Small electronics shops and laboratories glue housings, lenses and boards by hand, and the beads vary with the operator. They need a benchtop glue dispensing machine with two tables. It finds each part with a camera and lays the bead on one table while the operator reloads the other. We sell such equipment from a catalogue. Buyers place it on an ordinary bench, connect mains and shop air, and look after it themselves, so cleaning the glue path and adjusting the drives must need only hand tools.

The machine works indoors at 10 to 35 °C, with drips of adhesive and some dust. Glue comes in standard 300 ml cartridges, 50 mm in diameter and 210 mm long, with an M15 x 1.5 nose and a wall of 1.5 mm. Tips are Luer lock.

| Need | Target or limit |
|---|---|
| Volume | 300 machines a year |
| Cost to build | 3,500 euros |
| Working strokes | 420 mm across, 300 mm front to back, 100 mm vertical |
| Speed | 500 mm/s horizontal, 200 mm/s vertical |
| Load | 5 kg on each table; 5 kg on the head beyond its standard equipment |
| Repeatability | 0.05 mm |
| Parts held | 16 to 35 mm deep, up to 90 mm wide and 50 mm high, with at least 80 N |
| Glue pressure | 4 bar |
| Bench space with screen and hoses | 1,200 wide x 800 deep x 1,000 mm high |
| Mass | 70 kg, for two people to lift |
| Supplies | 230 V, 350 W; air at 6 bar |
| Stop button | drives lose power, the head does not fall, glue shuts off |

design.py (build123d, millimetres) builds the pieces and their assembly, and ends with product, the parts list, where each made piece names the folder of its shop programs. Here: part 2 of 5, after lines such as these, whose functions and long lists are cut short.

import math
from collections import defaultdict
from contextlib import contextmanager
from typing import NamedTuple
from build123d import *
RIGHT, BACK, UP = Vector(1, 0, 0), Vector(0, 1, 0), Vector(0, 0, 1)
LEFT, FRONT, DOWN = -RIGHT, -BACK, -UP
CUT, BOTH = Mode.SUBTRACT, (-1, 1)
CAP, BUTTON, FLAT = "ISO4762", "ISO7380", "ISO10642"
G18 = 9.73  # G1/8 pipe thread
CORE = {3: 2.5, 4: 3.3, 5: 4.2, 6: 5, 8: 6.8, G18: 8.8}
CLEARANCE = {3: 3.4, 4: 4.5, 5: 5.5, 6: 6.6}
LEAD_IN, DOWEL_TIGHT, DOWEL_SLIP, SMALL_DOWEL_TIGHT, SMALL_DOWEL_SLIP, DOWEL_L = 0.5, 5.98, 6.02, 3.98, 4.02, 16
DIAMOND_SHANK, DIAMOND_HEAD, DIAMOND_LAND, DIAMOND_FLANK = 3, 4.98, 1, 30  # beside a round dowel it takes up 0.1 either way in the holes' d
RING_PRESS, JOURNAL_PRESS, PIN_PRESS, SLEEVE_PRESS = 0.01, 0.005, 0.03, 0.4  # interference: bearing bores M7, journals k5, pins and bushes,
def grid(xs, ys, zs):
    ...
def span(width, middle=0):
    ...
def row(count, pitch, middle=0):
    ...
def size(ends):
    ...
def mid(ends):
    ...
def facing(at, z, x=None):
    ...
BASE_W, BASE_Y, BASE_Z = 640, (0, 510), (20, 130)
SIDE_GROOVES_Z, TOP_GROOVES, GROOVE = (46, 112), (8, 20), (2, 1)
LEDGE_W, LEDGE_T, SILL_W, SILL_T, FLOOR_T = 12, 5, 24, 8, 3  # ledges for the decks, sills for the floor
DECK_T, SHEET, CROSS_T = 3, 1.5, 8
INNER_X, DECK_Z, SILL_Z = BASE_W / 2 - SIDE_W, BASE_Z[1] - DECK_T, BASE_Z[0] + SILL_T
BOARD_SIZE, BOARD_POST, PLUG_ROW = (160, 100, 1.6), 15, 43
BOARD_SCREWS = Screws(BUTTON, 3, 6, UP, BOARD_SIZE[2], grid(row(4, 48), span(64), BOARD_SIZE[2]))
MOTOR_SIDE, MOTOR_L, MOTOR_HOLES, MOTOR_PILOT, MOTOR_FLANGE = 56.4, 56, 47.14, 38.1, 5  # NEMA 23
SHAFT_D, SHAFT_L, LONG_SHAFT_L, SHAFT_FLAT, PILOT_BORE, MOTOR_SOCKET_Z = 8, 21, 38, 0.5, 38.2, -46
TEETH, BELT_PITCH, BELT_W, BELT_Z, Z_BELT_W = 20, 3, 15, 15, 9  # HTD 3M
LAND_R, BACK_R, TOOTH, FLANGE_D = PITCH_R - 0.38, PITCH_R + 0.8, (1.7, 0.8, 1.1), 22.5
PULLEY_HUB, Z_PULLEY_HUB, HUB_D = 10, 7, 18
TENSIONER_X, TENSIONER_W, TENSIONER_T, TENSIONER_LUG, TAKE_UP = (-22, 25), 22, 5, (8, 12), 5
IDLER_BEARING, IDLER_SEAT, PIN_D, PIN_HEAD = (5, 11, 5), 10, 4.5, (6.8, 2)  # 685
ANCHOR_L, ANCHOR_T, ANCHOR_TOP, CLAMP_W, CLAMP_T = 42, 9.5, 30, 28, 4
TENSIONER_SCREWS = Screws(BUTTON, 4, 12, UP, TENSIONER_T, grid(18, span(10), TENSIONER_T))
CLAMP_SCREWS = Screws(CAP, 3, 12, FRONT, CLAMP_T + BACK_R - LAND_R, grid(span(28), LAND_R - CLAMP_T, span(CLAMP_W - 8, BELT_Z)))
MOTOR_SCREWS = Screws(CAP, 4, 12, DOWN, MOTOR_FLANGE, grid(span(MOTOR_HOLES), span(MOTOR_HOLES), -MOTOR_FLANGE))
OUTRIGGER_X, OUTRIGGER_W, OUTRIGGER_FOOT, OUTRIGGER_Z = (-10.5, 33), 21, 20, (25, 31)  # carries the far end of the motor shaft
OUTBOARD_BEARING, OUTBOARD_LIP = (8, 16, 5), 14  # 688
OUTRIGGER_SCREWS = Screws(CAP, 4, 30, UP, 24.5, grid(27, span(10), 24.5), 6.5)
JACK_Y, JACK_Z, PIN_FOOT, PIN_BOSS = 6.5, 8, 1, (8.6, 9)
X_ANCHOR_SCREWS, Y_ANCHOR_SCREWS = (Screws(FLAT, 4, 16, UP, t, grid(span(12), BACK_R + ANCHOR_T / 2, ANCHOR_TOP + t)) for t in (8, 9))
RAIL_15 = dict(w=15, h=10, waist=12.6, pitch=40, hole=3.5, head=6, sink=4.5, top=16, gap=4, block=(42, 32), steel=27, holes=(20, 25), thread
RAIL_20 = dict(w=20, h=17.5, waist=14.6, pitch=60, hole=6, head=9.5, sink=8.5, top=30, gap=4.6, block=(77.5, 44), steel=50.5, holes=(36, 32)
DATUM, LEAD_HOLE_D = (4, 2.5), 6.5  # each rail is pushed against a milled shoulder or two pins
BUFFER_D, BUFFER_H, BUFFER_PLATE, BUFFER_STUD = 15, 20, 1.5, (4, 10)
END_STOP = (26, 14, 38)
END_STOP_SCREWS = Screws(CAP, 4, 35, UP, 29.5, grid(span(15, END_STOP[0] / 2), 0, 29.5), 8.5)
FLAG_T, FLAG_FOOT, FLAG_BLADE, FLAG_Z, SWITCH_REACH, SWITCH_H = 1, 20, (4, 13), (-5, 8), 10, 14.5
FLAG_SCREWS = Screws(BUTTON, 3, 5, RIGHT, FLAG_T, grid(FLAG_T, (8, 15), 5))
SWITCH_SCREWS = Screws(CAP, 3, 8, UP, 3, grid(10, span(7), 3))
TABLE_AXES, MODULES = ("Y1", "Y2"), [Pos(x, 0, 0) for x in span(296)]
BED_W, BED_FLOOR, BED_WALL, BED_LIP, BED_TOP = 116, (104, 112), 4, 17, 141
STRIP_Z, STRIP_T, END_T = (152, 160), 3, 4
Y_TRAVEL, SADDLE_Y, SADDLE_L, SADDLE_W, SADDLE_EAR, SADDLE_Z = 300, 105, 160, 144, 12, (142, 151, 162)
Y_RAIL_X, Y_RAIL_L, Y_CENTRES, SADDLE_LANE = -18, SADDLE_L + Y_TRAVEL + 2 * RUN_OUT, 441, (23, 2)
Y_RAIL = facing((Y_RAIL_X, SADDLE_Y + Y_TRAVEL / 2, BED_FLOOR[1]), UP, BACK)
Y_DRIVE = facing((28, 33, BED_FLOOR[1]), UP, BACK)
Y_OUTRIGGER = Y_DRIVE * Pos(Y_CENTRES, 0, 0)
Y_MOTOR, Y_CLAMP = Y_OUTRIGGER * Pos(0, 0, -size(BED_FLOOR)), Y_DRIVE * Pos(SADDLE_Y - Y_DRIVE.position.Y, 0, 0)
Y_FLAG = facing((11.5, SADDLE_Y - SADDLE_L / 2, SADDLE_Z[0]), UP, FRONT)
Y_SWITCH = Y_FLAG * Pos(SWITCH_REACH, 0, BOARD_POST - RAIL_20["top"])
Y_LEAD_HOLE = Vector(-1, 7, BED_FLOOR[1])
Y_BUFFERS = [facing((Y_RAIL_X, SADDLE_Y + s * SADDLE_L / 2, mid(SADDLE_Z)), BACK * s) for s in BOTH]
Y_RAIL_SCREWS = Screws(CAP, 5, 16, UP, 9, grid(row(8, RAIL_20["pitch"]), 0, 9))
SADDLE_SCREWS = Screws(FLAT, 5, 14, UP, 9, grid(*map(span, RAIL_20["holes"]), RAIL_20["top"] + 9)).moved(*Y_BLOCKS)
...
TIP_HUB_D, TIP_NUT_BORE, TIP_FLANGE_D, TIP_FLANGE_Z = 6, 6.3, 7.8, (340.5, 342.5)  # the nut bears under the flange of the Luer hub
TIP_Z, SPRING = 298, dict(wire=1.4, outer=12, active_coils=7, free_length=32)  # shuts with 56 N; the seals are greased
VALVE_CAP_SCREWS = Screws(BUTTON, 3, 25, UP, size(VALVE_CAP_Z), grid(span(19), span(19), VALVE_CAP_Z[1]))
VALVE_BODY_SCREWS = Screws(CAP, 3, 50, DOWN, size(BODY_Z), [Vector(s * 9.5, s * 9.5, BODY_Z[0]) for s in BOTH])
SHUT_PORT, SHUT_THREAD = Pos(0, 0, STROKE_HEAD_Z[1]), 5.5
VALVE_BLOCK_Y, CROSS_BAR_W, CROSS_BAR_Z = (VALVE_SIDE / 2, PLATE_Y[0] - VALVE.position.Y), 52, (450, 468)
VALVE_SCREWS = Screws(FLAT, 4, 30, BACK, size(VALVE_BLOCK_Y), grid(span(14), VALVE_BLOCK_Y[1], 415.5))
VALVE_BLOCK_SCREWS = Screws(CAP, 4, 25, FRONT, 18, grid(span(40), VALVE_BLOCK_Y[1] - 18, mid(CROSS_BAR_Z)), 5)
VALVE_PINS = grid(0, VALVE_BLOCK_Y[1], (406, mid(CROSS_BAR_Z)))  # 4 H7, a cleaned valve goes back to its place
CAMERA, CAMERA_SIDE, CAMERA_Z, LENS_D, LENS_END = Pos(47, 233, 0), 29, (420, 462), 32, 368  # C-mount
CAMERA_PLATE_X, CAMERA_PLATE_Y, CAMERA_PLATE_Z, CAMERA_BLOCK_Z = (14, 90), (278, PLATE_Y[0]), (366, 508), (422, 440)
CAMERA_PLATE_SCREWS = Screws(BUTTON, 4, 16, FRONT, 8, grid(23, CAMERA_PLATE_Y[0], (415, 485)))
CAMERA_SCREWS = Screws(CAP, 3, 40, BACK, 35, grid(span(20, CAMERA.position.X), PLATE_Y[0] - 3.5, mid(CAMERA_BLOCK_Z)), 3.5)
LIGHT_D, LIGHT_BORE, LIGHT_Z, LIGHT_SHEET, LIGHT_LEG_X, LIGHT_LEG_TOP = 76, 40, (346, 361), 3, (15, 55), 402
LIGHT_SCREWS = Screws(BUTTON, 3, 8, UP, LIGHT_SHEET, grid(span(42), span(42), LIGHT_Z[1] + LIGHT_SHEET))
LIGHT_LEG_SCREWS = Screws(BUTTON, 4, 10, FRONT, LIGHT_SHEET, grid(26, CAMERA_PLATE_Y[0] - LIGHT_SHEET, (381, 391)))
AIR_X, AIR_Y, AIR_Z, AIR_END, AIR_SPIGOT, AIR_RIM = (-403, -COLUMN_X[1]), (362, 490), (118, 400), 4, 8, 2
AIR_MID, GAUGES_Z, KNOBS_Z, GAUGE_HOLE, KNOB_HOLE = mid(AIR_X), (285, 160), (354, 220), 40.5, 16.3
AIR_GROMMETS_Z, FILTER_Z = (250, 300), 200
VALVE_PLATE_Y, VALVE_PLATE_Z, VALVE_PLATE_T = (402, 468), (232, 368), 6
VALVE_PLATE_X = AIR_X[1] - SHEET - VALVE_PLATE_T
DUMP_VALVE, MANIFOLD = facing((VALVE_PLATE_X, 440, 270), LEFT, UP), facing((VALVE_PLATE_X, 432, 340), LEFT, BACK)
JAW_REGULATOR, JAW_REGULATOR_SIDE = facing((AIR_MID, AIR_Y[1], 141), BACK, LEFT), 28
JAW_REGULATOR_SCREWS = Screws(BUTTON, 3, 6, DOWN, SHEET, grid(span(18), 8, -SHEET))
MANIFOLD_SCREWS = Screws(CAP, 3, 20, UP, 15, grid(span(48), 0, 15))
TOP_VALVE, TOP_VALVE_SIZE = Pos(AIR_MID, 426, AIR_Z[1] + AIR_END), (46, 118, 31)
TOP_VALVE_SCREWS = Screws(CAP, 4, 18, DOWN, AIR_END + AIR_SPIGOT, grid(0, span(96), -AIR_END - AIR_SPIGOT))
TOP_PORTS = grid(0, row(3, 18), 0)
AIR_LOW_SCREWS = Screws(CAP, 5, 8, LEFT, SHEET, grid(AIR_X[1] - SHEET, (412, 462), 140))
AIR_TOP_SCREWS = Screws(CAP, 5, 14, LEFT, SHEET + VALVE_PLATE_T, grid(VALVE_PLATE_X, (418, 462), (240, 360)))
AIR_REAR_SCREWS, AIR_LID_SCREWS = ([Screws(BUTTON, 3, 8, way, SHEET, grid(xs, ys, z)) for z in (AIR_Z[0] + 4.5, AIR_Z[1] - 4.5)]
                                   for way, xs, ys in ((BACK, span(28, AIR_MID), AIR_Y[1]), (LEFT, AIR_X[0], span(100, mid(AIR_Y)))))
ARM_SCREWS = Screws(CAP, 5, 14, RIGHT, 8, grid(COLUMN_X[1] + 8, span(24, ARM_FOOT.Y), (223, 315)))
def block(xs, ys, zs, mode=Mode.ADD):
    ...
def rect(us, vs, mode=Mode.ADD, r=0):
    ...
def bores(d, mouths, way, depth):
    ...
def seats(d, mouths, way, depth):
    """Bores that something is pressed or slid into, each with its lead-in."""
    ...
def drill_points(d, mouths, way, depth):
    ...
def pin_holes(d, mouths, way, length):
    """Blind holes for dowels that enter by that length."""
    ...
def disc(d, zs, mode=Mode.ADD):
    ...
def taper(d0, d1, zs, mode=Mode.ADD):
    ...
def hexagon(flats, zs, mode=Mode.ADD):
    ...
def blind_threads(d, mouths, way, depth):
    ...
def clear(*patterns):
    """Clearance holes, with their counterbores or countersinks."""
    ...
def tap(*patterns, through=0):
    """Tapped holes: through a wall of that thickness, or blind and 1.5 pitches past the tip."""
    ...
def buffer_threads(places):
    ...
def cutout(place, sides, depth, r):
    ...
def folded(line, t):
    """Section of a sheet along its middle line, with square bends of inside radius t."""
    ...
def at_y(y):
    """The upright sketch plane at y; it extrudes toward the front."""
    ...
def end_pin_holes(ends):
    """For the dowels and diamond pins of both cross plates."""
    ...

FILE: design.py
def make_middle_deck():
    with BuildPart() as deck:
        block(span(2 * MIDDLE_DECK_X - 0.6), span(size(BASE_Y) - 0.6, mid(BASE_Y)), (DECK_Z, BASE_Z[1]))
        clear(MIDDLE_DECK_SCREWS)
    return deck.part


def make_side_deck(s):
    with BuildPart() as deck:
        block(span(size(SIDE_DECK_X) - 0.6, s * mid(SIDE_DECK_X)), span(size(BASE_Y) - 0.6, mid(BASE_Y)), (DECK_Z, BASE_Z[1]))
        clear(SIDE_DECK_SCREWS[s])
        tap(TRAY_SCREWS.moved(TRAYS[s]), Y_FIXED_SCREWS.moved(Y_BENDS[s]), through=DECK_T)
        bores(12, [DECK_GROMMETS[s].position], UP, DECK_T)
    return deck.part


def make_chain_tray():
    anchor = -Y_FIXED_SCREWS.seats[0].X - TRAY_AT
    with BuildPart() as tray:
        with BuildSketch(Plane.XZ):
            add(folded([(TRAY_X[0], TRAY_H - SHEET), (TRAY_X[0], -SHEET / 2), (TRAY_X[1], -SHEET / 2)], SHEET))
        extrude(amount=TRAY_L / 2, both=True)
        clear(TRAY_SCREWS)
        bores(CLEARANCE[3], grid([p.Y for p in Y_FIXED_SCREWS.seats], (-anchor, anchor), 0), DOWN, SHEET)
    return tray.part


# Y modules and the belt drive
def make_y_bed():
    datum = Y_RAIL_X - RAIL_20["w"] / 2
    with BuildPart() as bed:
        with BuildSketch(at_y(BASE_Y[1])):
            rect(span(BED_W), (BED_FLOOR[0], BED_TOP))
            rect(span(BED_W + 2 * LEDGE_W), (DECK_Z - LEDGE_T, DECK_Z))
            rect(span(BED_W - 2 * BED_WALL), (BED_FLOOR[1], BED_TOP - 9), CUT)
            rect(span(BED_W - 2 * BED_LIP), (BED_FLOOR[1], BED_TOP), CUT)
            rect((datum - DATUM[0], datum), (BED_FLOOR[1], BED_FLOOR[1] + DATUM[1]))
        extrude(amount=size(BASE_Y))
        tap(Y_RAIL_SCREWS.moved(Y_RAIL), TENSIONER_SCREWS.moved(Y_DRIVE), MOTOR_SCREWS.moved(Y_MOTOR), OUTRIGGER_SCREWS.moved(Y_OUTRIGGER), through=size(BED_FLOOR))
        tap(SWITCH_SCREWS.moved(Y_SWITCH), through=BOARD_POST + size(BED_FLOOR))
        tap(*BED_SCREWS, *[END_LOW_SCREWS.moved(end) for end in Y_ENDS])
        bores(3, grid(span(BED_W + LEDGE_W), DECK_ROWS, DECK_Z), DOWN, LEDGE_T)
        seats(PILOT_BORE, [Y_MOTOR.position], UP, size(BED_FLOOR))
        bores(LEAD_HOLE_D, [Y_LEAD_HOLE], DOWN, size(BED_FLOOR))
        end_pin_holes(BED_PINS)
    return bed.part


def make_y_cover():
    with BuildPart() as cover:
        with BuildSketch(at_y(BASE_Y[1])):
            rect(span(BED_W), STRIP_Z, r=1)
            rect(span(BED_W - 2 * BED_LIP), (STRIP_Z[0] - 3, STRIP_Z[1] - STRIP_T), CUT, 2)
        extrude(amount=size(BASE_Y))
        tap(*[END_TOP_SCREWS.moved(end) for end in Y_ENDS])
    return cover.part


def make_y_end_plate():
    with BuildPart() as plate:
        with BuildSketch(at_y(0)):
            rect(span(BED_W), (BASE_Z[1] + 0.3, STRIP_Z[1]), r=1)
        extrude(amount=END_T)
        clear(END_LOW_SCREWS, END_TOP_SCREWS)
    return plate.part


def make_y_saddle():
    with BuildPart() as saddle:
        block(span(SADDLE_W), span(SADDLE_L, SADDLE_Y), SADDLE_Z[::2])
        block(span(SADDLE_W - 2 * SADDLE_EAR), span(SADDLE_L, SADDLE_Y), SADDLE_Z[1:], CUT)
        block(span(SADDLE_LANE[0], Y_DRIVE.position.X), span(SADDLE_L, SADDLE_Y), (SADDLE_Z[0], SADDLE_Z[0] + SADDLE_LANE[1]), CUT)
        buffer_threads(Y_BUFFERS)
        clear(SADDLE_SCREWS, Y_ANCHOR_SCREWS.moved(Y_CLAMP))
        tap(TABLE_SCREWS, FLAG_SCREWS.moved(Y_FLAG))
        seats(DOWEL_TIGHT, TABLE_PINS, DOWN, size(SADDLE_Z[::2]))
    return saddle.part


def make_tensioner():
    with BuildPart() as tensioner:
        block(TENSIONER_X, span(TENSIONER_W), (0, TENSIONER_T))
        block((TENSIONER_X[0], TENSIONER_X[0] + TENSIONER_LUG[0]), span(TENSIONER_W), (0, TENSIONER_LUG[1]))
        disc(PIN_BOSS[0], (0, PIN_BOSS[1]))
        disc(PIN_HEAD[0], (0, IDLER_SEAT))
        seats(PIN_D, [UP * IDLER_SEAT], DOWN, IDLER_SEAT)
        with BuildSketch():
            with Locations(*[(p.X, p.Y) for p in TENSIONER_SCREWS.seats]):
                SlotCenterToCenter(TAKE_UP, CLEARANCE[4])
        extrude(amount=TENSIONER_T, mode=CUT)
        bores(4, [(TENSIONER_X[0], JACK_Y, JACK_Z)], RIGHT, TENSIONER_LUG[0])
    return tensioner.part


def make_idler_pin():
    top = IDLER_SEAT + 2 * IDLER_BEARING[2]
    with BuildPart() as pin:
        disc(PIN_D + PIN_PRESS, (PIN_FOOT, IDLER_SEAT))
        disc(IDLER_BEARING[0] + JOURNAL_PRESS, (IDLER_SEAT, top))
        disc(PIN_HEAD[0], (top, top + PIN_HEAD[1]))
        chamfer(pin.edges().sort_by(Axis.Z)[0], LEAD_IN)
    return pin.part


def make_outrigger():
    # It finds its place on the shaft before its screws are tightened
    with BuildPart() as bracket:
        block(OUTRIGGER_X, span(OUTRIGGER_W), OUTRIGGER_Z)
        block((OUTRIGGER_FOOT, OUTRIGGER_X[1]), span(OUTRIGGER_W), (0, OUTRIGGER_Z[1]))
        seats(OUTBOARD_BEARING[1] - RING_PRESS, [UP * OUTRIGGER_Z[1]], DOWN, OUTBOARD_BEARING[2])
        disc(OUTBOARD_LIP, OUTRIGGER_Z, CUT)
        clear(OUTRIGGER_SCREWS)
    return bracket.part


def make_end_stop():
    with BuildPart() as stop:
        block((0, END_STOP[0]), span(END_STOP[1]), (0, END_STOP[2]))
        clear(END_STOP_SCREWS)
    return stop.part


def make_belt_anchor():
    with BuildPart() as anchor:
        block(span(ANCHOR_L), (BACK_R, BACK_R + ANCHOR_T), (BELT_Z - CLAMP_W / 2, ANCHOR_TOP))
        tap(CLAMP_SCREWS, through=ANCHOR_T)
        tap(X_ANCHOR_SCREWS)
    return anchor.part


def make_home_flag():
    with BuildPart() as flag:
        with BuildSketch():
            add(folded([(FLAG_T / 2, FLAG_FOOT), (FLAG_T / 2, 0), (FLAG_BLADE[1], 0)], FLAG_T))
        extrude(amount=FLAG_Z[1])
        block(FLAG_BLADE, span(FLAG_T), FLAG_Z)
        clear(FLAG_SCREWS)
    return flag.part


# Tables and fixtures
def make_table(s):
    module, fixture = MODULES[s > 0], FIXTURES[s]
    with BuildPart() as table:
        with BuildSketch(Plane.XY.offset(TABLE_Z[0])):
            rect(TABLES_X[s], TABLE_Y, r=2)
        extrude(amount=size(TABLE_Z))
        with BuildSketch(Plane.XY.offset(TABLE_Z[1])):
            with Locations((fixture.position.X + SIDE_WALLS_X[0], mid(TABLE_SLOT_Y))):
                SlotCenterToCenter(size(TABLE_SLOT_Y), TABLE_SLOT[0], rotation=90)
        extrude(amount=-TABLE_SLOT[1], mode=CUT)
        clear(TABLE_SCREWS.moved(module), FRONT_WALL_SCREWS.moved(fixture), CYLINDER_PLATE_SCREWS.moved(fixture))
        clear(SIDE_WALL_SCREWS.moved(*[fixture * Pos(x, 0, 0) for x in SIDE_WALLS_X]))
        tap(CHAIN_ARM_SCREWS.moved(CHAIN_ARMS[s]), REST_SCREWS.moved(fixture), through=size(TABLE_Z))
        seats(DOWEL_SLIP, [p + module.position for p in TABLE_PINS], UP, size(TABLE_Z))
        if s < 0:
            clear(POST_SCREWS)
        else:
            tap(SOLENOID_SCREWS.moved(JAW_VALVES[s]))
    return table.part


def make_side_wall():
    with BuildPart() as wall:
        block(span(WALL_T), SIDE_WALL_Y, WALL_Z)
        fillet(wall.edges().filter_by(Axis.X).group_by(Axis.Z)[-1], WALL_R)
        tap(SIDE_WALL_SCREWS)
    return wall.part


def make_front_wall():
    with BuildPart() as wall:
        block(FRONT_WALL_X, span(WALL_T, FRONT_WALL_Y), WALL_Z)
        fillet(wall.edges().filter_by(Axis.Y).group_by(Axis.Z)[-1], WALL_R)
        tap(FRONT_WALL_SCREWS)
    return wall.part


def make_work_rest(ys=REST_Y):
    with BuildPart() as rest:
        block(FRONT_WALL_X, ys, (TABLE_Z[1], REST_TOP))
        clear(REST_SCREWS)
    return rest.part


def make_cylinder_plate():
    with BuildPart() as plate:
        block(JAW_X, (CYLINDER_Y - WALL_T, CYLINDER_Y), WALL_Z)
        clear(CYLINDER_SCREWS.moved(CYLINDER))
        bores(ROD_D + 3, [CYLINDER.position], FRONT, WALL_T)
        seats(BUSH_D, grid(GUIDES_X, CYLINDER_Y - WALL_T, GUIDE_Z), BACK, WALL_T)
        tap(CYLINDER_PLATE_SCREWS, PLATE_FACE_SCREWS)
    return plate.part


def make_jaw():
    with BuildPart() as jaw:
        block(JAW_X, JAW_Y, JAW_Z)
        fillet(jaw.edges().filter_by(Axis.Y), 2)
        clear(JAW_SCREW, GUIDE_SCREWS)
    return jaw.part


def make_push_rod():
    with BuildPart() as rod:
        disc(ROD_D, (0, PUSH_ROD_L))
        disc(CLEARANCE[6], (0, PUSH_ROD_L), CUT)
    return rod.part


def make_valve_post():
    with BuildPart() as post:
        block(POST_X, POST_Y, (TABLE_Z[1], POST_TOP))
        tap(POST_SCREWS)
        tap(SOLENOID_SCREWS.moved(JAW_VALVES[-1]), through=WALL_T)
    return post.part


def make_chain_arm():
    with BuildPart() as arm:
        with BuildSketch():
            rect(ARM_X, span(ARM_W), r=2)
        extrude(amount=ARM_T)
        clear(CHAIN_ARM_SCREWS)
        blind_threads(3, [(p.Y, 0, ARM_T) for p in Y_MOVING_SCREWS.seats], DOWN, 6)
    return arm.part


# Bridge
def make_column(s):
    inner, outer = (s * x for x in COLUMN_X)
    with BuildPart() as column:
        with BuildSketch(Plane.XY.offset(COLUMN_Z[0])):
            rect((inner, outer), BEAM_Y, r=1.5)
            for ys in COLUMN_CELLS:
                rect((inner + s * COLUMN_WALLS[0], outer - s * COLUMN_WALLS[1]), ys, CUT, 0.8)
            for y in COLUMN_GROOVES:
                rect(span(2 * GROOVE[1], inner), span(GROOVE[0], y), CUT)
        extrude(amount=size(COLUMN_Z))
        clear(COLUMN_SCREWS[s], BEAM_SCREWS[s])
        seats(DOWEL_SLIP, COLUMN_PINS[s] + BEAM_PINS[s], RIGHT * s, COLUMN_WALLS[0])
        tap(COLUMN_CAP_SCREWS.moved(COLUMN_CAPS[s]))
        tap(COVER_SCREWS[s], through=COLUMN_CELLS[0][0] - BEAM_Y[0])
        if s < 0:
            clear(X_JACK)
            tap(AIR_LOW_SCREWS, AIR_TOP_SCREWS, through=COLUMN_WALLS[1])
            bores(HARNESS_D, grid(inner, HARNESS_Y, (HARNESS_Z, BEAM_MID)), LEFT, COLUMN_WALLS[0])
        else:
            tap(ARM_SCREWS, REST_SCREWS.moved(*SPARE_RESTS), through=COLUMN_WALLS[1])
    return column.part


def make_column_cap(s):
    with BuildPart() as cap:
        with BuildSketch():
            rect(span(size(COLUMN_X)), BEAM_Y, r=1.5)
        extrude(amount=SHEET)
        clear(COLUMN_CAP_SCREWS)
        if s < 0:
            cutout(CAP_OUTLET_AT, CAP_OUTLET, SHEET, CAP_OUTLET_R)
    return cap.part

def make_beam():
    inside, datum = (BEAM_Z[0] + BEAM_WALL, BEAM_Z[1] - BEAM_WALL), X_RAILS_Z[1] + RAIL_15["w"] / 2
    with BuildPart() as beam:
        with BuildSketch(Plane.YZ):
            rect(BEAM_Y, BEAM_Z, r=1.5)
            rect((BEAM_Y[0] + BEAM_WALL, RAIL_SEAT), inside, CUT)
            rect((BEAM_Y[0], RAIL_SEAT), BEAM_MOUTH, CUT)
            rect((RAIL_SEAT + BEAM_PORT, BEAM_Y[1] - BEAM_WALL), inside, CUT)
            rect((RAIL_SEAT, BEAM_WEB[1]), span(BELT_LANE + 2 * BEAM_PORT, BEAM_MID))
            rect((RAIL_SEAT, BEAM_WEB[0]), span(BELT_LANE, BEAM_MID), CUT)
            rect((RAIL_SEAT - DATUM[1], RAIL_SEAT), (datum, datum + DATUM[0]))
            for y, z in BEAM_PORTS + BEAM_PIN_PORTS:
                rect(span(BEAM_PORT, y), span(BEAM_PORT, z))
        extrude(amount=BASE_W / 2, both=True)
        tap(*BEAM_SCREWS.values(), X_RAIL_SCREWS.moved(*X_RAILS), END_STOP_SCREWS.moved(X_END_STOP), SWITCH_SCREWS.moved(X_SWITCH))
        tap(MOTOR_SCREWS.moved(X_MOTOR), HATCH_SCREWS)
        tap(TENSIONER_SCREWS.moved(X_DRIVE), OUTRIGGER_SCREWS.moved(X_OUTRIGGER), through=size(BEAM_WEB))
        tap(X_FIXED_SCREWS.moved(X_BEND), through=BEAM_WALL)
        seats(PILOT_BORE, [X_MOTOR.position], FRONT, size(BEAM_WEB))
        bores(LEAD_HOLE_D, [X_LEAD_HOLE], BACK, size(BEAM_WEB))
        cutout(HATCH, HATCH_WINDOW, BEAM_WALL, 6)
        for s in BOTH:
            pin_holes(DOWEL_TIGHT, BEAM_PINS[s], LEFT * s, BRIDGE_PIN_DEPTH)
    return beam.part


def make_motor_hatch():
    with BuildPart() as hatch:
        with BuildSketch(at_y(BEAM_Y[1] + SHEET)):
            rect(HATCH_X, HATCH_Z, r=3)
        extrude(amount=SHEET)
        clear(HATCH_SCREWS)
    return hatch.part


def make_beam_cover():
    with BuildPart() as cover:
        with BuildSketch(Plane.YZ):
            rect((COVER_Y[0], COVER_Y[1] + COVER_LIP), COVER_Z, r=1)
            rect((COVER_Y[1], COVER_Y[1] + COVER_LIP), (COVER_Z[0] + COVER_LIP, COVER_Z[1] - COVER_LIP), CUT)
            for z in COVER_RIBS:
                rect(span(1, COVER_Y[0]), span(1.5, z), CUT)
        extrude(amount=COLUMN_X[1], both=True)
        clear(*COVER_SCREWS.values())
    return cover.part


def make_cover_end():
    with BuildPart() as end:
        block(COLUMN_X, (COVER_Y[1], BEAM_Y[0]), span(size(COVER_Z) - 2 * COVER_LIP - 0.6, mid(COVER_Z)))
        clear(COVER_SCREWS[1])
    return end.part


def make_x_carriage():
    with BuildPart() as carriage:
        block(span(CARRIAGE_W), CARRIAGE_Y, CARRIAGE_Z)
        clear(CARRIAGE_SCREWS, X_ANCHOR_SCREWS.moved(X_CLAMP))
        tap(YOKE_SCREWS, through=size(CARRIAGE_Y))
        tap(FLAG_SCREWS.moved(X_FLAG))
        buffer_threads(X_BUFFERS)
        seats(DOWEL_TIGHT, YOKE_PINS, BACK, size(CARRIAGE_Y))
    return carriage.part


def make_x_yoke():
    with BuildPart() as yoke:
        with BuildSketch(Plane.YZ):
            rect((Z_BODY_Y[1], YOKE_Y[1]), YOKE_Z)
            rect((Z_BODY_Y[1], YOKE_Y[0]), (YOKE_Z[0] + YOKE_EAR, YOKE_Z[1] - YOKE_EAR), CUT)
            rect((YOKE_Y[1], CARRIAGE_Y[0]), NECK_Z)
        extrude(amount=Z_W / 2, both=True)
        clear(YOKE_SCREWS)
        bores(ACCESS_D, ACCESS, FRONT, CARRIAGE_Y[0] - YOKE_Y[0])
        tap(Z_BODY_SCREWS)
        seats(DOWEL_SLIP, YOKE_PINS, FRONT, CARRIAGE_Y[0] - YOKE_Y[0])
    return yoke.part


# Z unit
def make_z_body():
    with BuildPart() as body:
        with BuildSketch(Plane.XY.offset(Z_BODY_Z[0])):
            rect(span(Z_W), Z_BODY_Y, r=1)
            rect(span(Z_W - 2 * Z_WALL), (Z_BODY_Y[0], Z_FLOOR), CUT)
            for p in grid(span(Z_W), Z_GROOVES, 0):
                rect(span(2 * GROOVE[1], p.X), span(GROOVE[0], p.Y), CUT)
        extrude(amount=size(Z_BODY_Z))
        with BuildSketch(at_y(Z_BODY_Y[1])):
            rect(BELT_NOTCH_X, (MOTOR_PLATE_Z[1], Z_BODY_Z[1] + 10), r=5.5)
        extrude(amount=Z_WALL, mode=CUT)
        clear(Z_BODY_SCREWS, MOTOR_PLATE_SCREWS)
        bores(ACCESS_D, ACCESS, FRONT, CARRIAGE_Y[0] - Z_FLOOR)
        tap(Z_RAIL_SCREWS.moved(Z_RAIL), LOWER_SCREWS, UPPER_SCREWS, END_STOP_SCREWS.moved(Z_END_STOP), SWITCH_SCREWS.moved(Z_SWITCH), through=Z_WALL)
        tap(*Z_END_SCREWS)
        seats(SMALL_DOWEL_TIGHT, Z_RAIL_PINS, FRONT, Z_WALL)
    return body.part


def make_z_cover():
    with BuildPart() as cover:
        with BuildSketch(Plane.XY.offset(Z_BODY_Z[0])):
            rect(span(Z_COVER_W), Z_COVER_Y, r=1)
            rect(span(Z_COVER_W - 2 * Z_COVER_EDGE), (Z_COVER_Y[0] + Z_COVER_T, Z_COVER_Y[1] + 3), CUT, 2)
        extrude(amount=size(Z_BODY_Z))
        tap(*Z_COVER_SCREWS)
    return cover.part


def make_z_end_plate():
    with BuildPart() as plate:
        with BuildSketch(Plane.XY.offset(Z_BODY_Z[0] - LID_T)):
            rect(span(Z_W + 1), (Z_COVER_Y[0] - 0.5, Z_BODY_Y[1]), r=2)
        extrude(amount=LID_T)
        clear(Z_END_SCREWS[0], Z_COVER_SCREWS[0])
    return plate.part


def make_z_lid():
    with BuildPart() as lid:
        with BuildSketch(Plane.XY.offset(Z_BODY_Z[1])):
            rect(span(Z_W + 1), (Z_COVER_Y[0] - 0.5, BOX_BACK), r=2)
        extrude(amount=LID_CEILING + LID_T - Z_BODY_Z[1])
        with BuildSketch(Plane.XY.offset(Z_BODY_Z[1])):
            rect(span(Z_W - 2 * Z_WALL), (SLIDE_Y[0], BOX_BACK - Z_WALL), r=POCKET_R)
        extrude(amount=LID_CEILING - Z_BODY_Z[1], mode=CUT)
        clear(Z_END_SCREWS[1], Z_COVER_SCREWS[1])
        tap(X_MOVING_SCREWS.moved(HEAD.inverse() * X_BEND), through=LID_T)
        bores(LID_HOLE, [LID_GROMMET.position], UP, LID_T)
    return lid.part


def make_z_motor_box():
    x, y = (Z_W - SHEET) / 2, BOX_BACK - SHEET / 2
    with BuildPart() as box:
        with BuildSketch(Plane.XY.offset(BOX_BOTTOM)):
            add(folded([(-x, Z_BODY_Y[1] + 0.5), (-x, y), (x, y), (x, Z_BODY_Y[1] + 0.5)], SHEET))
        extrude(amount=Z_BODY_Z[1] - BOX_BOTTOM - 0.3)
        clear(BOX_SCREWS)
    return box.part


def make_z_motor_plate():
    with BuildPart() as plate:
        with BuildSketch(Plane.XY.offset(MOTOR_PLATE_Z[0])):
            rect(span(Z_W - 4), (Z_BODY_Y[1], BOX_BACK - SHEET), r=2)
            rect((-Z_W, LEAD_NOTCH_X), LEAD_NOTCH_Y, CUT, POCKET_R)
            with Locations((0, Z_MOTOR.position.Y)):
                SlotCenterToCenter(Z_TAKE_UP, PILOT_BORE, rotation=90, mode=CUT)
                with GridLocations(MOTOR_HOLES, MOTOR_HOLES, 2, 2):
                    SlotCenterToCenter(Z_TAKE_UP, CLEARANCE[4], rotation=90, mode=CUT)
        extrude(amount=size(MOTOR_PLATE_Z))
        tap(MOTOR_PLATE_SCREWS, BOX_SCREWS)
    return plate.part


def make_lower_support():
    with BuildPart() as support:
        block(SUPPORT_X, (SLIDE_Y[1], Z_FLOOR), LOWER_Z)
        with Locations(Z_SCREW):
            seats(Z_BEARING[1] - RING_PRESS, [UP * LOWER_Z[1]], DOWN, Z_BEARING[2])
            disc(SHOULDER_D, LOWER_Z, CUT)
        clear(LOWER_SCREWS)
        tap(BRAKE_SCREWS.moved(Z_SCREW), through=size(LOWER_Z))
    return support.part


def make_upper_support():
    top = UPPER_Z[1] - RETAINER_GAP
    with BuildPart() as support:
        block(SUPPORT_X, (SLIDE_Y[1], Z_FLOOR), (UPPER_Z[0], top))
        with Locations(Z_SCREW):
            seats(Z_BEARING[1] - RING_PRESS, [UP * top], DOWN, 2 * Z_BEARING[2] - RETAINER_GAP)
            disc(SHOULDER_D, UPPER_Z, CUT)
        clear(UPPER_SCREWS)
        tap(RETAINER_SCREWS.moved(Z_SCREW))
    return support.part


def make_bearing_retainer():
    with BuildPart() as retainer:
        with BuildSketch(Plane.XY.offset(UPPER_Z[1])):
            RectangleRounded(30, 36, 4)
            Circle(SHOULDER_D / 2, mode=CUT)
        extrude(amount=RETAINER_T)
        clear(RETAINER_SCREWS)
    return retainer.part


def make_z_carriage():
    with BuildPart() as carriage:
        with BuildSketch(at_y(LUG_BACK)) as outline:
            rect(RISER_X, RISER_Z)
            rect((RISER_X[1], SUPPORT_X[1]), LUG_Z)
            fillet(outline.vertices().filter_by(lambda v: abs(v.X - RISER_X[1]) < 1 and abs(v.Y - SLIDE_Z) < size(LUG_Z)), 5.2)
        extrude(amount=LUG_BACK - SLIDE_Y[1])
        block((RISER_X[0], 0), (Z_FLOOR - RAIL_15["top"], LUG_BACK), RISER_Z, CUT)
        with Locations(Z_SCREW):
            seats(NUT_D, [UP * LUG_Z[1]], DOWN, size(LUG_Z))
        clear(RISER_SCREWS)
        buffer_threads(Z_BUFFERS)
        tap(NUT_SCREWS.moved(Z_SCREW), SLIDE_SCREWS, FLAG_SCREWS.moved(Z_FLAG))
    return carriage.part


def make_z_slide():
    with BuildPart() as slide:
        block(span(SLIDE_W), (PLATE_Y[1], SLIDE_Y[1]), span(SLIDE_H, SLIDE_Z))
        block(span(SLIDE_W - 2 * SLIDE_EAR), (PLATE_Y[1], SLIDE_Y[0]), span(SLIDE_H, SLIDE_Z), CUT)
        clear(SLIDE_SCREWS)
        tap(HEAD_SCREWS)
    return slide.part


# Head
def make_head_plate():
    with BuildPart() as plate:
        with BuildSketch(at_y(PLATE_Y[1])):
            rect(span(SLIDE_W), PLATE_Z, r=PLATE_R)
        extrude(amount=size(PLATE_Y))
        clear(HEAD_HOLES)
        tap(BRACKET_SCREWS, CAMERA_PLATE_SCREWS, VALVE_BLOCK_SCREWS.moved(VALVE), through=size(PLATE_Y))
        seats(SMALL_DOWEL_TIGHT, [p + VALVE.position for p in VALVE_PINS], BACK, size(PLATE_Y))
    return plate.part


def make_bracket_back():
    with BuildPart() as back:
        block(span(BRACKET_W), BRACKET_Y, BRACKET_Z)
        clear(BRACKET_SCREWS)
        tap(UPPER_RING_SCREWS, LOWER_RING_SCREWS)
    return back.part


def make_clamp_ring(ring, screws, pinch):
    y = CARTRIDGE.position.Y
    with BuildPart() as clamp:
        with BuildSketch(Plane.XY.offset(pinch.seats[0].Z - RING_T / 2)) as outline:
            with Locations((0, y)):
                Circle(ring["outer"] / 2)
            rect(span(BRACKET_W), (y, BRACKET_Y[1]))
            rect(span(TAIL_W), (y - ring["tail"], y))
            fillet(outline.vertices().filter_by(lambda v: y - ring["tail"] + 1 < v.Y < BRACKET_Y[0]), 3.2)
            fillet(outline.vertices().group_by(Axis.Y)[0], ring["corner"])
            with Locations((0, y)):
                Circle(ring["bore"] / 2, mode=CUT)
            rect(span(SLIT), (y - ring["tail"], y), CUT)
        extrude(amount=RING_T)
        clear(screws, pinch)
        tap(pinch, through=TAIL_W / 2)
    return clamp.part


def sealed_spigot(d, zs):
    """A fine thread that stands on a shoulder, with a neck for its O-ring."""
    disc(d - NECK_UNDER, zs)
    disc(d, (zs[0] + NECK_W, zs[1] - LEAD_IN))
    taper(d, d - 2 * LEAD_IN, (zs[1] - LEAD_IN, zs[1]))


def sealed_socket(d, zs):
    disc(d, zs, CUT)
    seats(d + MOUTH_OVER, [UP * zs[0]], UP, NECK_W)


def make_holder_tube():
    with BuildPart() as tube:
        disc(HOLDER_D, HOLDER_Z)  # M57 x 1.5 at the top
        chamfer(tube.edges().sort_by(Axis.Z)[-1], 2 * LEAD_IN)
        disc(HOLDER_BORE, HOLDER_Z, CUT)
        sealed_socket(PLUG_D, (HOLDER_Z[0], HOLDER_Z[0] + PLUG_DEPTH))  # M52 x 1
    return tube.part


def make_holder_base():
    with BuildPart() as base:
        disc(HOLDER_D, (PLUG_Z[0], HOLDER_Z[0]))
        sealed_spigot(PLUG_D, (HOLDER_Z[0], PLUG_Z[1]))
        sealed_socket(SPIGOT_D, PLUG_Z)  # M20 x 1
        bores(PLUG_SPANNER_HOLE[0], PLUG_SPANNER, UP, PLUG_SPANNER_HOLE[1])
        drill_points(PLUG_SPANNER_HOLE[0], PLUG_SPANNER, UP, PLUG_SPANNER_HOLE[1])
    return base.part


def make_holder_cap():
    with BuildPart() as cap:
        disc(CAP_D, CAP_Z)
        chamfer(cap.edges().sort_by(Axis.Z)[-1], CAP_CHAMFER)
        disc(HOLDER_BORE, (CAP_Z[0], CAP_CEILING), CUT)
        disc(HOLDER_D, (CAP_Z[0], GASKET_SEAT), CUT)
        disc(CAP_UNDERCUT[0], (GASKET_SEAT - CAP_UNDERCUT[1], GASKET_SEAT), CUT)
        disc(G18, CAP_Z, CUT)
        bores(5, [(*RELIEF, CAP_Z[1])], DOWN, CAP_Z[1] - CAP_CEILING)
    return cap.part


def make_cap_gasket():
    with BuildPart() as gasket:
        disc(CAP_UNDERCUT[0] - 0.2, (GASKET_SEAT - GASKET_T, GASKET_SEAT))
        disc(HOLDER_BORE, CAP_Z, CUT)
    return gasket.part


def make_outlet_adapter():
    with BuildPart() as adapter:
        taper(ADAPTER_TIP, ADAPTER_NECK, ADAPTER_Z[:2])
        disc(ADAPTER_NECK, ADAPTER_Z[1:3])
        disc(ADAPTER_D, ADAPTER_Z[2:4])
        sealed_spigot(SPIGOT_D, PLUG_Z)
        disc(ADAPTER_BORE, ADAPTER_Z[::4], CUT)
        disc(G18, (ADAPTER_Z[0], ADAPTER_Z[0] + PORT_THREAD), CUT)
        disc(NOSE_D, (NOSE_THREAD_END, PLUG_Z[1]), CUT)
        disc(NOSE_D - NOSE_PITCH, (NOSE_FLOOR, PLUG_Z[1]), CUT)
    return adapter.part


def valve_bar(zs):
    with BuildSketch(Plane.XY.offset(zs[0])) as outline:
        RectangleRounded(VALVE_SIDE, VALVE_SIDE, VALVE_CORNER)
    extrude(outline.sketch, size(zs))


def make_valve_body():
    with BuildPart() as body:
        valve_bar(BODY_Z)
        disc(NEEDLE_HOLE, BODY_Z, CUT)
        seats(NEEDLE_BUSH_D, [UP * BODY_Z[1]], DOWN, BODY_Z[1] - NEEDLE_BUSH_Z[0])
        disc(CORE[G18], (BODY_Z[0], CHAMBER_TOP), CUT)
        disc(G18, (BODY_Z[0], NOZZLE_Z[4] + 2), CUT)
        disc(NOZZLE_GLAND[0], (BODY_Z[0], BODY_Z[0] + NOZZLE_GLAND[1]), CUT)
        disc(GLAND[0], (NEEDLE_BUSH_Z[0] - GLAND[1], NEEDLE_BUSH_Z[0]), CUT)
        bores(G18, [(0, -VALVE_SIDE / 2, GLUE_Z)], BACK, 7.5)
        bores(CORE[G18], [(0, -VALVE_SIDE / 2, GLUE_Z)], BACK, 11)
        clear(VALVE_BODY_SCREWS)
    return body.part


def make_needle_bush():
    with BuildPart() as bush:
        disc(NEEDLE_BUSH_D - BUSH_PLAY, NEEDLE_BUSH_Z)
        disc(NEEDLE_BUSH_D, span(WEEP_D + 1, mid(NEEDLE_BUSH_Z)), CUT)
        disc(WEEP_GROOVE, NEEDLE_BUSH_Z)
        disc(NEEDLE_GUIDE, NEEDLE_BUSH_Z, CUT)
        bores(WEEP_D, [UP * mid(NEEDLE_BUSH_Z)], BACK, NEEDLE_BUSH_D)
    return bush.part


def make_valve_cylinder():
    with BuildPart() as barrel:
        valve_bar(BARREL_Z)
        disc(NEEDLE_HOLE, BARREL_Z, CUT)
        seats(NEEDLE_BUSH_D, [UP * BARREL_Z[0]], UP, NEEDLE_BUSH_Z[1] - BARREL_Z[0])
        bores(WEEP_D, [UP * mid(NEEDLE_BUSH_Z)], RIGHT, VALVE_SIDE)
        seats(BORE_D, [UP * (BARREL_Z[1] - CAP_SEAL[1])], DOWN, BARREL_Z[1] - CAP_SEAL[1] - BORE_FLOOR)
        disc(CAP_SEAL[0], (BARREL_Z[1] - CAP_SEAL[1], BARREL_Z[1]), CUT)
        disc(GLAND[0], (NEEDLE_BUSH_Z[1], NEEDLE_BUSH_Z[1] + GLAND[1]), CUT)
        bores(5, [(0, -VALVE_SIDE / 2, LIFT_Z)], BACK, 6)
        tap(VALVE_CAP_SCREWS, VALVE_BODY_SCREWS, VALVE_SCREWS)
    return barrel.part


def make_valve_cap():
    with BuildPart() as cap:
        valve_bar(VALVE_CAP_Z)
        disc(STROKE_D, (STROKE_FLOOR + 1.5 * FINE_PITCH, VALVE_CAP_Z[1]), CUT)
        disc(STROKE_D - FINE_PITCH, (STROKE_FLOOR, VALVE_CAP_Z[1]), CUT)
        seats(STEM_BORE, [UP * STROKE_FLOOR], DOWN, STROKE_FLOOR - VALVE_CAP_Z[0])
        clear(VALVE_CAP_SCREWS)
    return cap.part


def make_stroke_screw():
    # Its end stops the needle, 1 mm of lift a turn, and the shutting air passes through it; it stands at full lift
    with BuildPart() as screw:
        disc(STEM_D, (ANVIL_Z, STROKE_THREAD_Z[0]))
        chamfer(screw.edges().sort_by(Axis.Z)[0], LEAD_IN)
        disc(STEM_BORE, span(STEM_GROOVE[1], STEM_SEAL_Z), CUT)
        disc(STEM_GROOVE[0], span(STEM_GROOVE[1], STEM_SEAL_Z))
        disc(STROKE_D, STROKE_THREAD_Z)
        chamfer(screw.edges().filter_by(GeomType.CIRCLE).group_by(SortBy.RADIUS)[-1].sort_by(Axis.Z)[0], LEAD_IN)
        disc(STROKE_RELIEF, (STROKE_THREAD_Z[1], STROKE_HEAD_Z[0]))
        disc(STROKE_HEAD, STROKE_HEAD_Z)  # knurled
        blind_threads(5, [SHUT_PORT.position], DOWN, SHUT_THREAD)
        disc(AIRWAY_D, (AIRWAY_FLOOR, STROKE_HEAD_Z[1]), CUT)
        bores(CROSS_HOLE_D, [UP * CROSS_HOLE_Z], BACK, STEM_D)
    return screw.part


def make_valve_needle():
    with BuildPart() as needle:
        taper(NOZZLE_BORE / 2, NEEDLE_D, NEEDLE_POINT_Z)
        disc(NEEDLE_D, (NEEDLE_POINT_Z[1], PISTON_Z[0]))
        disc(NEEDLE_STUD, (PISTON_Z[0], NEEDLE_THREAD_Z[1]))
        chamfer(needle.edges().sort_by(Axis.Z)[-1], 0.3)
    return needle.part


def make_valve_piston():
    with BuildPart() as piston:
        disc(PISTON_D, PISTON_Z)
        chamfer(piston.edges().sort_by(Axis.Z)[0], LEAD_IN)
        disc(BORE_D, span(PISTON_GROOVE[1], mid(PISTON_Z)), CUT)
        disc(PISTON_GROOVE[0], PISTON_Z)
        disc(PISTON_BORE, PISTON_Z, CUT)
    return piston.part


def make_valve_spring():
    with BuildPart() as spring:
        disc(SPRING["outer"], (0, BARREL_Z[1] - PISTON_Z[1]))
        disc(SPRING["outer"] - 2 * SPRING["wire"], (0, BARREL_Z[1] - PISTON_Z[1]), CUT)
    return spring.part


def make_nozzle():
    tip, cone, collar, shoulder, seat = NOZZLE_Z
    with BuildPart() as nozzle:
        disc(TIP_THREAD, (cone, collar - TIP_RELIEF[1]))
        chamfer(nozzle.edges().sort_by(Axis.Z)[0], LEAD_IN)
        disc(TIP_RELIEF[0], (cone, collar))
        taper(LUER_D, LUER_D + LUER_TAPER * (cone - tip), (tip, cone))
        disc(NOZZLE_D, (collar, shoulder))
        disc(NOZZLE_RELIEF[0], (shoulder, seat))
        disc(G18, (shoulder + NOZZLE_RELIEF[1], seat))
        chamfer(nozzle.edges().sort_by(Axis.Z)[-1], LEAD_IN)
        disc(NOZZLE_BORE, (tip, seat), CUT)
        with Locations(facing((0, NOZZLE_D / 2, mid((collar, shoulder))), FRONT)):
            d, depth = SPANNER_HOLE
            disc(d, (0, depth), CUT)
            taper(d, 0.2, (depth, depth + 0.9), CUT)
    return nozzle.part


def make_tip_nut():
    with BuildPart() as nut:
        taper(TIP_NUT_NOSE, NOZZLE_D, TIP_NUT_Z[:2])
        disc(NOZZLE_D, TIP_NUT_Z[1:])  # knurled
        disc(TIP_NUT_BORE, TIP_NUT_Z[::2], CUT)
        disc(TIP_THREAD - FINE_PITCH, (TIP_FLANGE_Z[0], TIP_NUT_Z[2]), CUT)
        disc(TIP_THREAD, (TIP_FLANGE_Z[1], TIP_NUT_Z[2]), CUT)
    return nut.part


def make_valve_block():
    # It stays on the valve, and both come off by the two screws in its cross bar
    with BuildPart() as mount:
        with BuildSketch(at_y(VALVE_BLOCK_Y[1])) as outline:
            rect(span(VALVE_SIDE), (BARREL_Z[0], CROSS_BAR_Z[0]))
            rect(span(CROSS_BAR_W), CROSS_BAR_Z)
            fillet(outline.vertices().group_by(Axis.Y)[1].sort_by(Axis.X)[1:3], POCKET_R)
        extrude(amount=size(VALVE_BLOCK_Y))
        clear(VALVE_SCREWS, VALVE_BLOCK_SCREWS)
        seats(SMALL_DOWEL_SLIP, VALVE_PINS, FRONT, size(VALVE_BLOCK_Y))
    return mount.part


def make_camera_plate():
    with BuildPart() as plate:
        with BuildSketch(at_y(CAMERA_PLATE_Y[1])):
            rect(CAMERA_PLATE_X, CAMERA_PLATE_Z, r=3)
        extrude(amount=size(CAMERA_PLATE_Y))
        clear(CAMERA_PLATE_SCREWS, CAMERA_SCREWS)
        tap(LIGHT_LEG_SCREWS, through=size(CAMERA_PLATE_Y))
        bores(9, HEAD_SCREWS.seats, FRONT, size(CAMERA_PLATE_Y))
    return plate.part


def make_camera_block():
    with BuildPart() as spacer:
        block(span(CAMERA_SIDE, CAMERA.position.X), (CAMERA.position.Y + CAMERA_SIDE / 2, CAMERA_PLATE_Y[0]), CAMERA_BLOCK_Z)
        clear(CAMERA_SCREWS)
    return spacer.part


def make_light_bracket():
    y, z = CAMERA_PLATE_Y[0] - LIGHT_SHEET / 2, LIGHT_Z[1] + LIGHT_SHEET / 2
    low, high = LIGHT_LEG_SCREWS.seats
    with BuildPart() as bracket:
        with BuildSketch(Plane.YZ.offset(LIGHT_LEG_X[0])):
            add(folded([(CAMERA.position.Y, z), (y, z), (y, LIGHT_LEG_TOP)], LIGHT_SHEET))
        extrude(amount=size(LIGHT_LEG_X))
        with Locations(CAMERA):
            disc(LIGHT_D, span(LIGHT_SHEET, z))
            disc(LIGHT_BORE, span(LIGHT_SHEET, z), CUT)
        with BuildSketch(at_y(CAMERA_PLATE_Y[0])):
            with Locations((low.X, (low.Z + high.Z) / 2)):
                SlotCenterToCenter(high.Z - low.Z + 8, CLEARANCE[4], rotation=90)
        extrude(amount=LIGHT_SHEET, mode=CUT)
        clear(LIGHT_SCREWS.moved(CAMERA))
    return bracket.part

# Air box
def make_air_box():
    x, ys = AIR_X[1] - SHEET / 2, span(size(AIR_Y) - SHEET, mid(AIR_Y))
    with BuildPart() as box:
        with BuildSketch(Plane.XY.offset(AIR_Z[0])):
            add(folded([(AIR_X[0] + SHEET, ys[0]), (x, ys[0]), (x, ys[1]), (AIR_X[0] + SHEET, ys[1])], SHEET))
        extrude(amount=size(AIR_Z))
        bores(GAUGE_HOLE, grid(AIR_MID, AIR_Y[0], GAUGES_Z), BACK, SHEET)
        bores(KNOB_HOLE, grid(AIR_MID, AIR_Y[0], KNOBS_Z), BACK, SHEET)
        bores(KNOB_HOLE, grid(AIR_MID, AIR_Y[1], FILTER_Z), FRONT, SHEET)
        bores(HARNESS_D, grid(AIR_MID, AIR_Y[1], AIR_GROMMETS_Z), FRONT, SHEET)
        clear(AIR_LOW_SCREWS, AIR_TOP_SCREWS, *AIR_REAR_SCREWS, JAW_REGULATOR_SCREWS.moved(JAW_REGULATOR))
    return box.part


def make_air_box_lid():
    with BuildPart() as lid:
        block((AIR_X[0], AIR_X[0] + SHEET), AIR_Y, span(size(AIR_Z) - 0.4, mid(AIR_Z)))
        clear(*AIR_LID_SCREWS)
    return lid.part


def make_air_box_end(top):
    z, out = AIR_Z[top], 1 if top else -1
    with BuildPart() as end:
        with BuildSketch(Plane.XY.offset(z)):
            rect((AIR_X[0] - AIR_RIM, AIR_X[1] - 0.3), span(size(AIR_Y) + 2 * AIR_RIM, mid(AIR_Y)), r=3)
        extrude(amount=out * AIR_END)
        with BuildSketch(Plane.XY.offset(z)):
            rect((AIR_X[0] + SHEET, AIR_X[1] - SHEET - 0.5), (AIR_Y[0] + SHEET + 0.5, AIR_Y[1] - SHEET), r=3)
        extrude(amount=-out * AIR_SPIGOT)
        tap(AIR_REAR_SCREWS[top], AIR_LID_SCREWS[top])
        if top:
            clear(TOP_VALVE_SCREWS.moved(TOP_VALVE))
            bores(15, [p + TOP_VALVE.position for p in TOP_PORTS], DOWN, AIR_END + AIR_SPIGOT)
    return end.part


def make_valve_plate():
    with BuildPart() as plate:
        with BuildSketch(Plane.YZ.offset(VALVE_PLATE_X)):
            rect(VALVE_PLATE_Y, VALVE_PLATE_Z, r=3)
        extrude(amount=VALVE_PLATE_T)
        clear(AIR_TOP_SCREWS)
        tap(SOLENOID_SCREWS.moved(DUMP_VALVE), MANIFOLD_SCREWS.moved(MANIFOLD), through=VALVE_PLATE_T)
    return plate.part


def make_interface_board():
    with BuildPart() as board:
        block(span(BOARD_SIZE[0]), span(BOARD_SIZE[1]), (0, BOARD_SIZE[2]))
        bores(3.2, BOARD_SCREWS.seats, DOWN, BOARD_SIZE[2])
    return board.part


# Bought: standard parts
def make_screw(head, d, length):
    with BuildPart() as screw:
        disc(d, (-length, 0))
        if head == CAP:
            top = d
            disc({3: 5.5, 4: 7, 5: 8.5, 6: 10}[d], (0, top))
        elif head == BUTTON:
            top = 0.55 * d
            disc(1.9 * d, (0, top))
            fillet(screw.edges().sort_by(Axis.Z)[-1], 0.45 * d)
        else:
            top = 0
            if head == FLAT:
                taper(d, 2.24 * d, (-0.62 * d, 0))
        hexagon(0.6 * d, (top - 0.4 * d, top), CUT)
    return screw.part


def make_ring(bore, outer, length):
    with BuildPart() as ring:
        disc(outer, (0, length))
        if bore:
            disc(bore, (0, length), CUT)
    return ring.part


def make_diamond_pin():
    # The head bears on two lands along y, and is relieved along x, toward the round dowel
    slope = math.tan(math.radians(DIAMOND_FLANK))
    apex = (math.sqrt(DIAMOND_HEAD ** 2 - DIAMOND_LAND ** 2) + DIAMOND_LAND / slope) / 2
    with BuildPart() as pin:
        disc(DIAMOND_HEAD, (DOWEL_L / 2, DOWEL_L))
        chamfer(pin.edges().sort_by(Axis.Z)[-1], LEAD_IN)
        with BuildSketch():
            Polygon((apex * slope, 0), (0, apex), (-apex * slope, 0), (0, -apex), align=None)
        extrude(amount=DOWEL_L, mode=Mode.INTERSECT)
        disc(DIAMOND_SHANK, (0, DOWEL_L / 2))
        chamfer(pin.edges().sort_by(Axis.Z)[0], LEAD_IN)
    return pin.part


def make_nut(d, flats, height):
    with BuildPart() as nut:
        hexagon(flats, (0, height))
        disc(d, (0, height), CUT)
    return nut.part


def make_o_ring(bore, cord):
    with BuildPart() as ring:
        Torus((bore + cord) / 2, cord / 2)
    return ring.part


def make_standoff():
    with BuildPart() as post:
        hexagon(5.5, (0, BOARD_POST))
        disc(3, (-6, 0))
        disc(3, (BOARD_POST - 6, BOARD_POST), CUT)
    return post.part


def make_grommet(hole, bore, panel, flange):
    with BuildPart() as grommet:
        disc(flange, (-2, 0))
        disc(hole, (0, panel))
        disc(flange, (panel, panel + 2))
        disc(bore, (-2, panel + 2), CUT)
    return grommet.part


def make_cable_bush(hole, length):
    with BuildPart() as bush:
        disc(hole + SLEEVE_PRESS, (-length, 0))
        disc(hole + 2, (0, 1))
        disc(hole - 2, (-length, 1), CUT)
    return bush.part


def make_oval_bush():
    with BuildPart() as bush:
        for grown, zs, mode in ((SLEEVE_PRESS, (-3, 0), Mode.ADD), (4, (0, 1), Mode.ADD), (-2, (-3, 1), CUT)):
            with BuildSketch(Plane.XY.offset(zs[0])):
                RectangleRounded(CAP_OUTLET[0] + grown, CAP_OUTLET[1] + grown, CAP_OUTLET_R + grown / 2)
            extrude(amount=size(zs), mode=mode)
    return bush.part


def make_cable_gland():
    with BuildPart() as gland:
        disc(20, (-8, 0))
        disc(23, (0, 27))
        fillet(gland.edges().sort_by(Axis.Z)[-1], 4)
        for zs in ((0, 6.5), (11, 21)):
            hexagon(25, zs)
        disc(12, (-8, 27), CUT)
    return gland.part


def make_foot():
    with BuildPart() as foot:
        taper(25.2, 30, (-BASE_Z[0], 0))
        disc(8, (0, 20))
    return foot.part


# Bought: guides and drives
def rail_section(rail, play=0):
    with BuildSketch(Plane.YZ) as section:
        rect(span(rail["w"] + 2 * play), (0, rail["h"] + play))
        for s in BOTH:
            rect((s * (rail["waist"] / 2 + play), s * rail["w"]), (0.55 * rail["h"] + play, 0.8 * rail["h"] - play), CUT)
    return section.sketch


def make_rail(rail, length, screws):
    with BuildPart() as bar:
        extrude(rail_section(rail), length / 2, both=True)
        bores(rail["hole"], screws.seats, DOWN, rail["h"])
        bores(rail["head"], screws.seats, UP, rail["sink"])
    return bar.part


def make_guide_block(rail):
    length, width = rail["block"]
    with BuildPart() as runner:
        block(span(rail["steel"]), span(width), (rail["gap"], rail["top"]))
        block(span(length), span(width - 1), (rail["gap"], rail["top"] - 0.5))
        extrude(rail_section(rail, 0.03), length, both=True, mode=CUT)
        bores(rail["thread"], grid(*map(span, rail["holes"]), rail["top"]), DOWN, rail["deep"])
    return runner.part


def make_buffer():
    with BuildPart() as rubber:
        disc(BUFFER_D, (BUFFER_PLATE, BUFFER_H))
    return rubber.part


def make_buffer_stud():
    with BuildPart() as stud:
        disc(BUFFER_D, (0, BUFFER_PLATE))
        disc(BUFFER_STUD[0], (-BUFFER_STUD[1], 0))
    return stud.part


def make_motor_case():
    with BuildPart() as case:
        block(span(MOTOR_SIDE), span(MOTOR_SIDE), (-MOTOR_L, 0))
        chamfer(case.edges().filter_by(Axis.Z), 3)
        for p in MOTOR_SCREWS.seats:
            block(span(10, p.X), span(10, p.Y), (-MOTOR_L, -MOTOR_FLANGE), CUT)
        bores(5.1, MOTOR_SCREWS.seats, UP, MOTOR_FLANGE)
        disc(MOTOR_PILOT, (0, 1.6))
        block(span(12, -MOTOR_SIDE / 2), span(16), span(6, MOTOR_SOCKET_Z), CUT)  # socket of the four-pole plug
        disc(SHAFT_D + 0.1, (6 - MOTOR_L, 2), CUT)
    return case.part


def make_motor_shaft(length):
    with BuildPart() as shaft:
        disc(SHAFT_D, (6.1 - MOTOR_L, length))
        chamfer(shaft.edges().sort_by(Axis.Z)[-1], 0.4)
        block(span(SHAFT_D), (SHAFT_D / 2 - SHAFT_FLAT, SHAFT_D), (3, SHAFT_L), CUT)
    return shaft.part


def toothed_rim(width):
    """Teeth and flanges for a belt of that width, about z = 0."""
    with BuildSketch() as teeth:
        Circle(LAND_R)
        with PolarLocations(LAND_R, TEETH, 180 / TEETH):
            SlotOverall(2.56, 1.9, mode=CUT)
    extrude(teeth.sketch, (width + 1) / 2, both=True)
    for z in span(width + 2):
        disc(FLANGE_D, span(1, z))


def make_pulley(width, hub, bore):
    with BuildPart() as pulley:
        toothed_rim(width)
        disc(HUB_D, (-width / 2 - 1.5 - hub, -width / 2 - 1.5))
        disc(bore, span(60), CUT)
        bores(4, [(0, 0, -width / 2 - 5)], BACK, HUB_D)
    return pulley.part


def make_idler():
    with BuildPart() as idler:
        toothed_rim(BELT_W)
        disc(IDLER_BEARING[1] - RING_PRESS, (IDLER_SEAT - BELT_Z, BELT_W), CUT)
        disc(IDLER_BEARING[1] - 1.5, span(2 * BELT_W), CUT)
    return idler.part


def belt_teeth(count, mode=Mode.ADD):
    """A row of teeth along x that hang from the belt's land."""
    root, tip, depth = TOOTH
    flanks = [(x + u, LAND_R + v) for x in row(count, BELT_PITCH) for u, v in ((-root / 2, 0.2), (-tip / 2, -depth), (tip / 2, -depth), (root / 2, 0.2))]
    Polygon(*flanks, (flanks[-1][0], LAND_R + 0.4), (flanks[0][0], LAND_R + 0.4), align=None, mode=mode)


def make_belt(centres, width):
    with BuildPart() as belt:
        with BuildSketch(Plane.XY.offset(-width / 2)):
            with Locations((centres / 2, 0)):
                SlotCenterToCenter(centres, 2 * BACK_R)
                SlotCenterToCenter(centres, 2 * LAND_R, mode=CUT)
            with Locations(*[Location((centres * (k >= TEETH / 2), 0), (k + 0.5) * 360 / TEETH) for k in range(TEETH)]):
                belt_teeth(1)
            with Locations((centres / 2, 0)), PolarLocations(0, 2):
                belt_teeth(centres // BELT_PITCH)
        extrude(amount=width)
    return belt.part


def make_belt_clamp():
    with BuildPart() as clamp:
        with BuildSketch(Plane.XY.offset(BELT_Z - CLAMP_W / 2)):
            rect(span(ANCHOR_L), (LAND_R - CLAMP_T, LAND_R))
            belt_teeth(ANCHOR_L // BELT_PITCH, CUT)
        extrude(amount=CLAMP_W)
        clear(CLAMP_SCREWS)
    return clamp.part


def make_ball_screw():
    with BuildPart() as screw:
        disc(SCREW_D, SCREW_THREAD)
        disc(Z_BEARING[0], (LOWER_Z[0] + 1, UPPER_Z[1] + 12))
        disc(Z_BEARING[0] + JOURNAL_PRESS, (SCREW_THREAD[0] - Z_BEARING[2], UPPER_Z[1]))
        disc(6, SCREW_ENDS)
        for zs in ((SCREW_ENDS[0], LOWER_Z[0]), (Z_PULLEY_Z, SCREW_ENDS[1])):
            block(span(6), (-3, SHAFT_FLAT - 3), zs, CUT)
    return screw.part


def make_locknut():
    with BuildPart() as nut:
        block(span(14), span(14), (0, 6.5))
        disc(17, (0, 6.5), Mode.INTERSECT)
        disc(8, (0, 6.5), CUT)
    return nut.part


def make_ball_nut():
    flange = (LUG_Z[1], LUG_Z[1] + NUT_FLANGE[2])
    with BuildPart() as nut:
        disc(NUT_FLANGE[0], flange)
        block(span(NUT_FLANGE[0]), span(NUT_FLANGE[1]), flange, Mode.INTERSECT)
        disc(NUT_D - 0.04, (LUG_Z[1] - NUT_L, LUG_Z[1]))
        disc(SCREW_D + 0.1, SCREW_THREAD, CUT)
        clear(NUT_SCREWS)
    return nut.part


def make_brake_body():
    with BuildPart() as body:
        disc(BRAKE_D, (LOWER_Z[0] - BRAKE_L, LOWER_Z[0]))
        disc(27, (LOWER_Z[0] - BRAKE_FLANGE - 4, LOWER_Z[0] - BRAKE_FLANGE), CUT)
        disc(11, (LOWER_Z[0] - BRAKE_L, LOWER_Z[0]), CUT)
        clear(BRAKE_SCREWS)
    return body.part


def make_brake_disc():
    with BuildPart() as rotor:
        with BuildSketch(Plane.XY.offset(LOWER_Z[0] - BRAKE_FLANGE - 3.9)):
            Circle(13)
            Circle(3, mode=CUT)
            rect(span(6), (-4, SHAFT_FLAT - 3))
        extrude(amount=3.8)
    return rotor.part


def chain_links(chain, pivots, width, barred):
    """Side plates through the pivots, and cross bars where barred(middle of the bar) holds."""
    h = chain["h"]
    links = [(Location((a + b) / 2, math.degrees(math.atan2((b - a).Y, (b - a).X))), (b - a).length) for a, b in zip(pivots, pivots[1:])]
    with BuildSketch(Plane.XZ.offset(width / 2 - CHAIN_WALL), Plane.XZ.offset(-width / 2)) as sides:
        for place, length in links:
            with Locations(place):
                Rectangle(length - 1.5, h)
        with Locations(*pivots[1:-1]):
            Circle(0.4 * h)
            Circle(0.15 * h, mode=CUT)
    with BuildSketch(Plane.XZ) as bars:
        for place, length in links[:-1]:
            for bar in (place * Pos(0, v) for v in span(h - 1.5)):
                if barred(bar.position):
                    with Locations(bar):
                        Rectangle(0.55 * length, 1.5)
        end, length = links[-1]
        rect(span(length - 1.5, end.position.X), (end.position.Y - h / 2, end.position.Y - h / 2 + CHAIN_LUG))
    extrude(sides.sketch, CHAIN_WALL)
    extrude(bars.sketch, width / 2 - CHAIN_WALL, both=True)
    bores(CLEARANCE[3], grid(end.position.X, CHAIN_HOLES, end.position.Y), DOWN, h / 2)


def make_chain_run(chain):
    with BuildPart() as run:
        chain_links(chain, [Vector(-k * chain["pitch"], chain["h"] / 2) for k in range(chain["lying"] + 1)], chain["w"] - 2 * CHAIN_WALL - 0.6, lambda p: True)
    return run.part
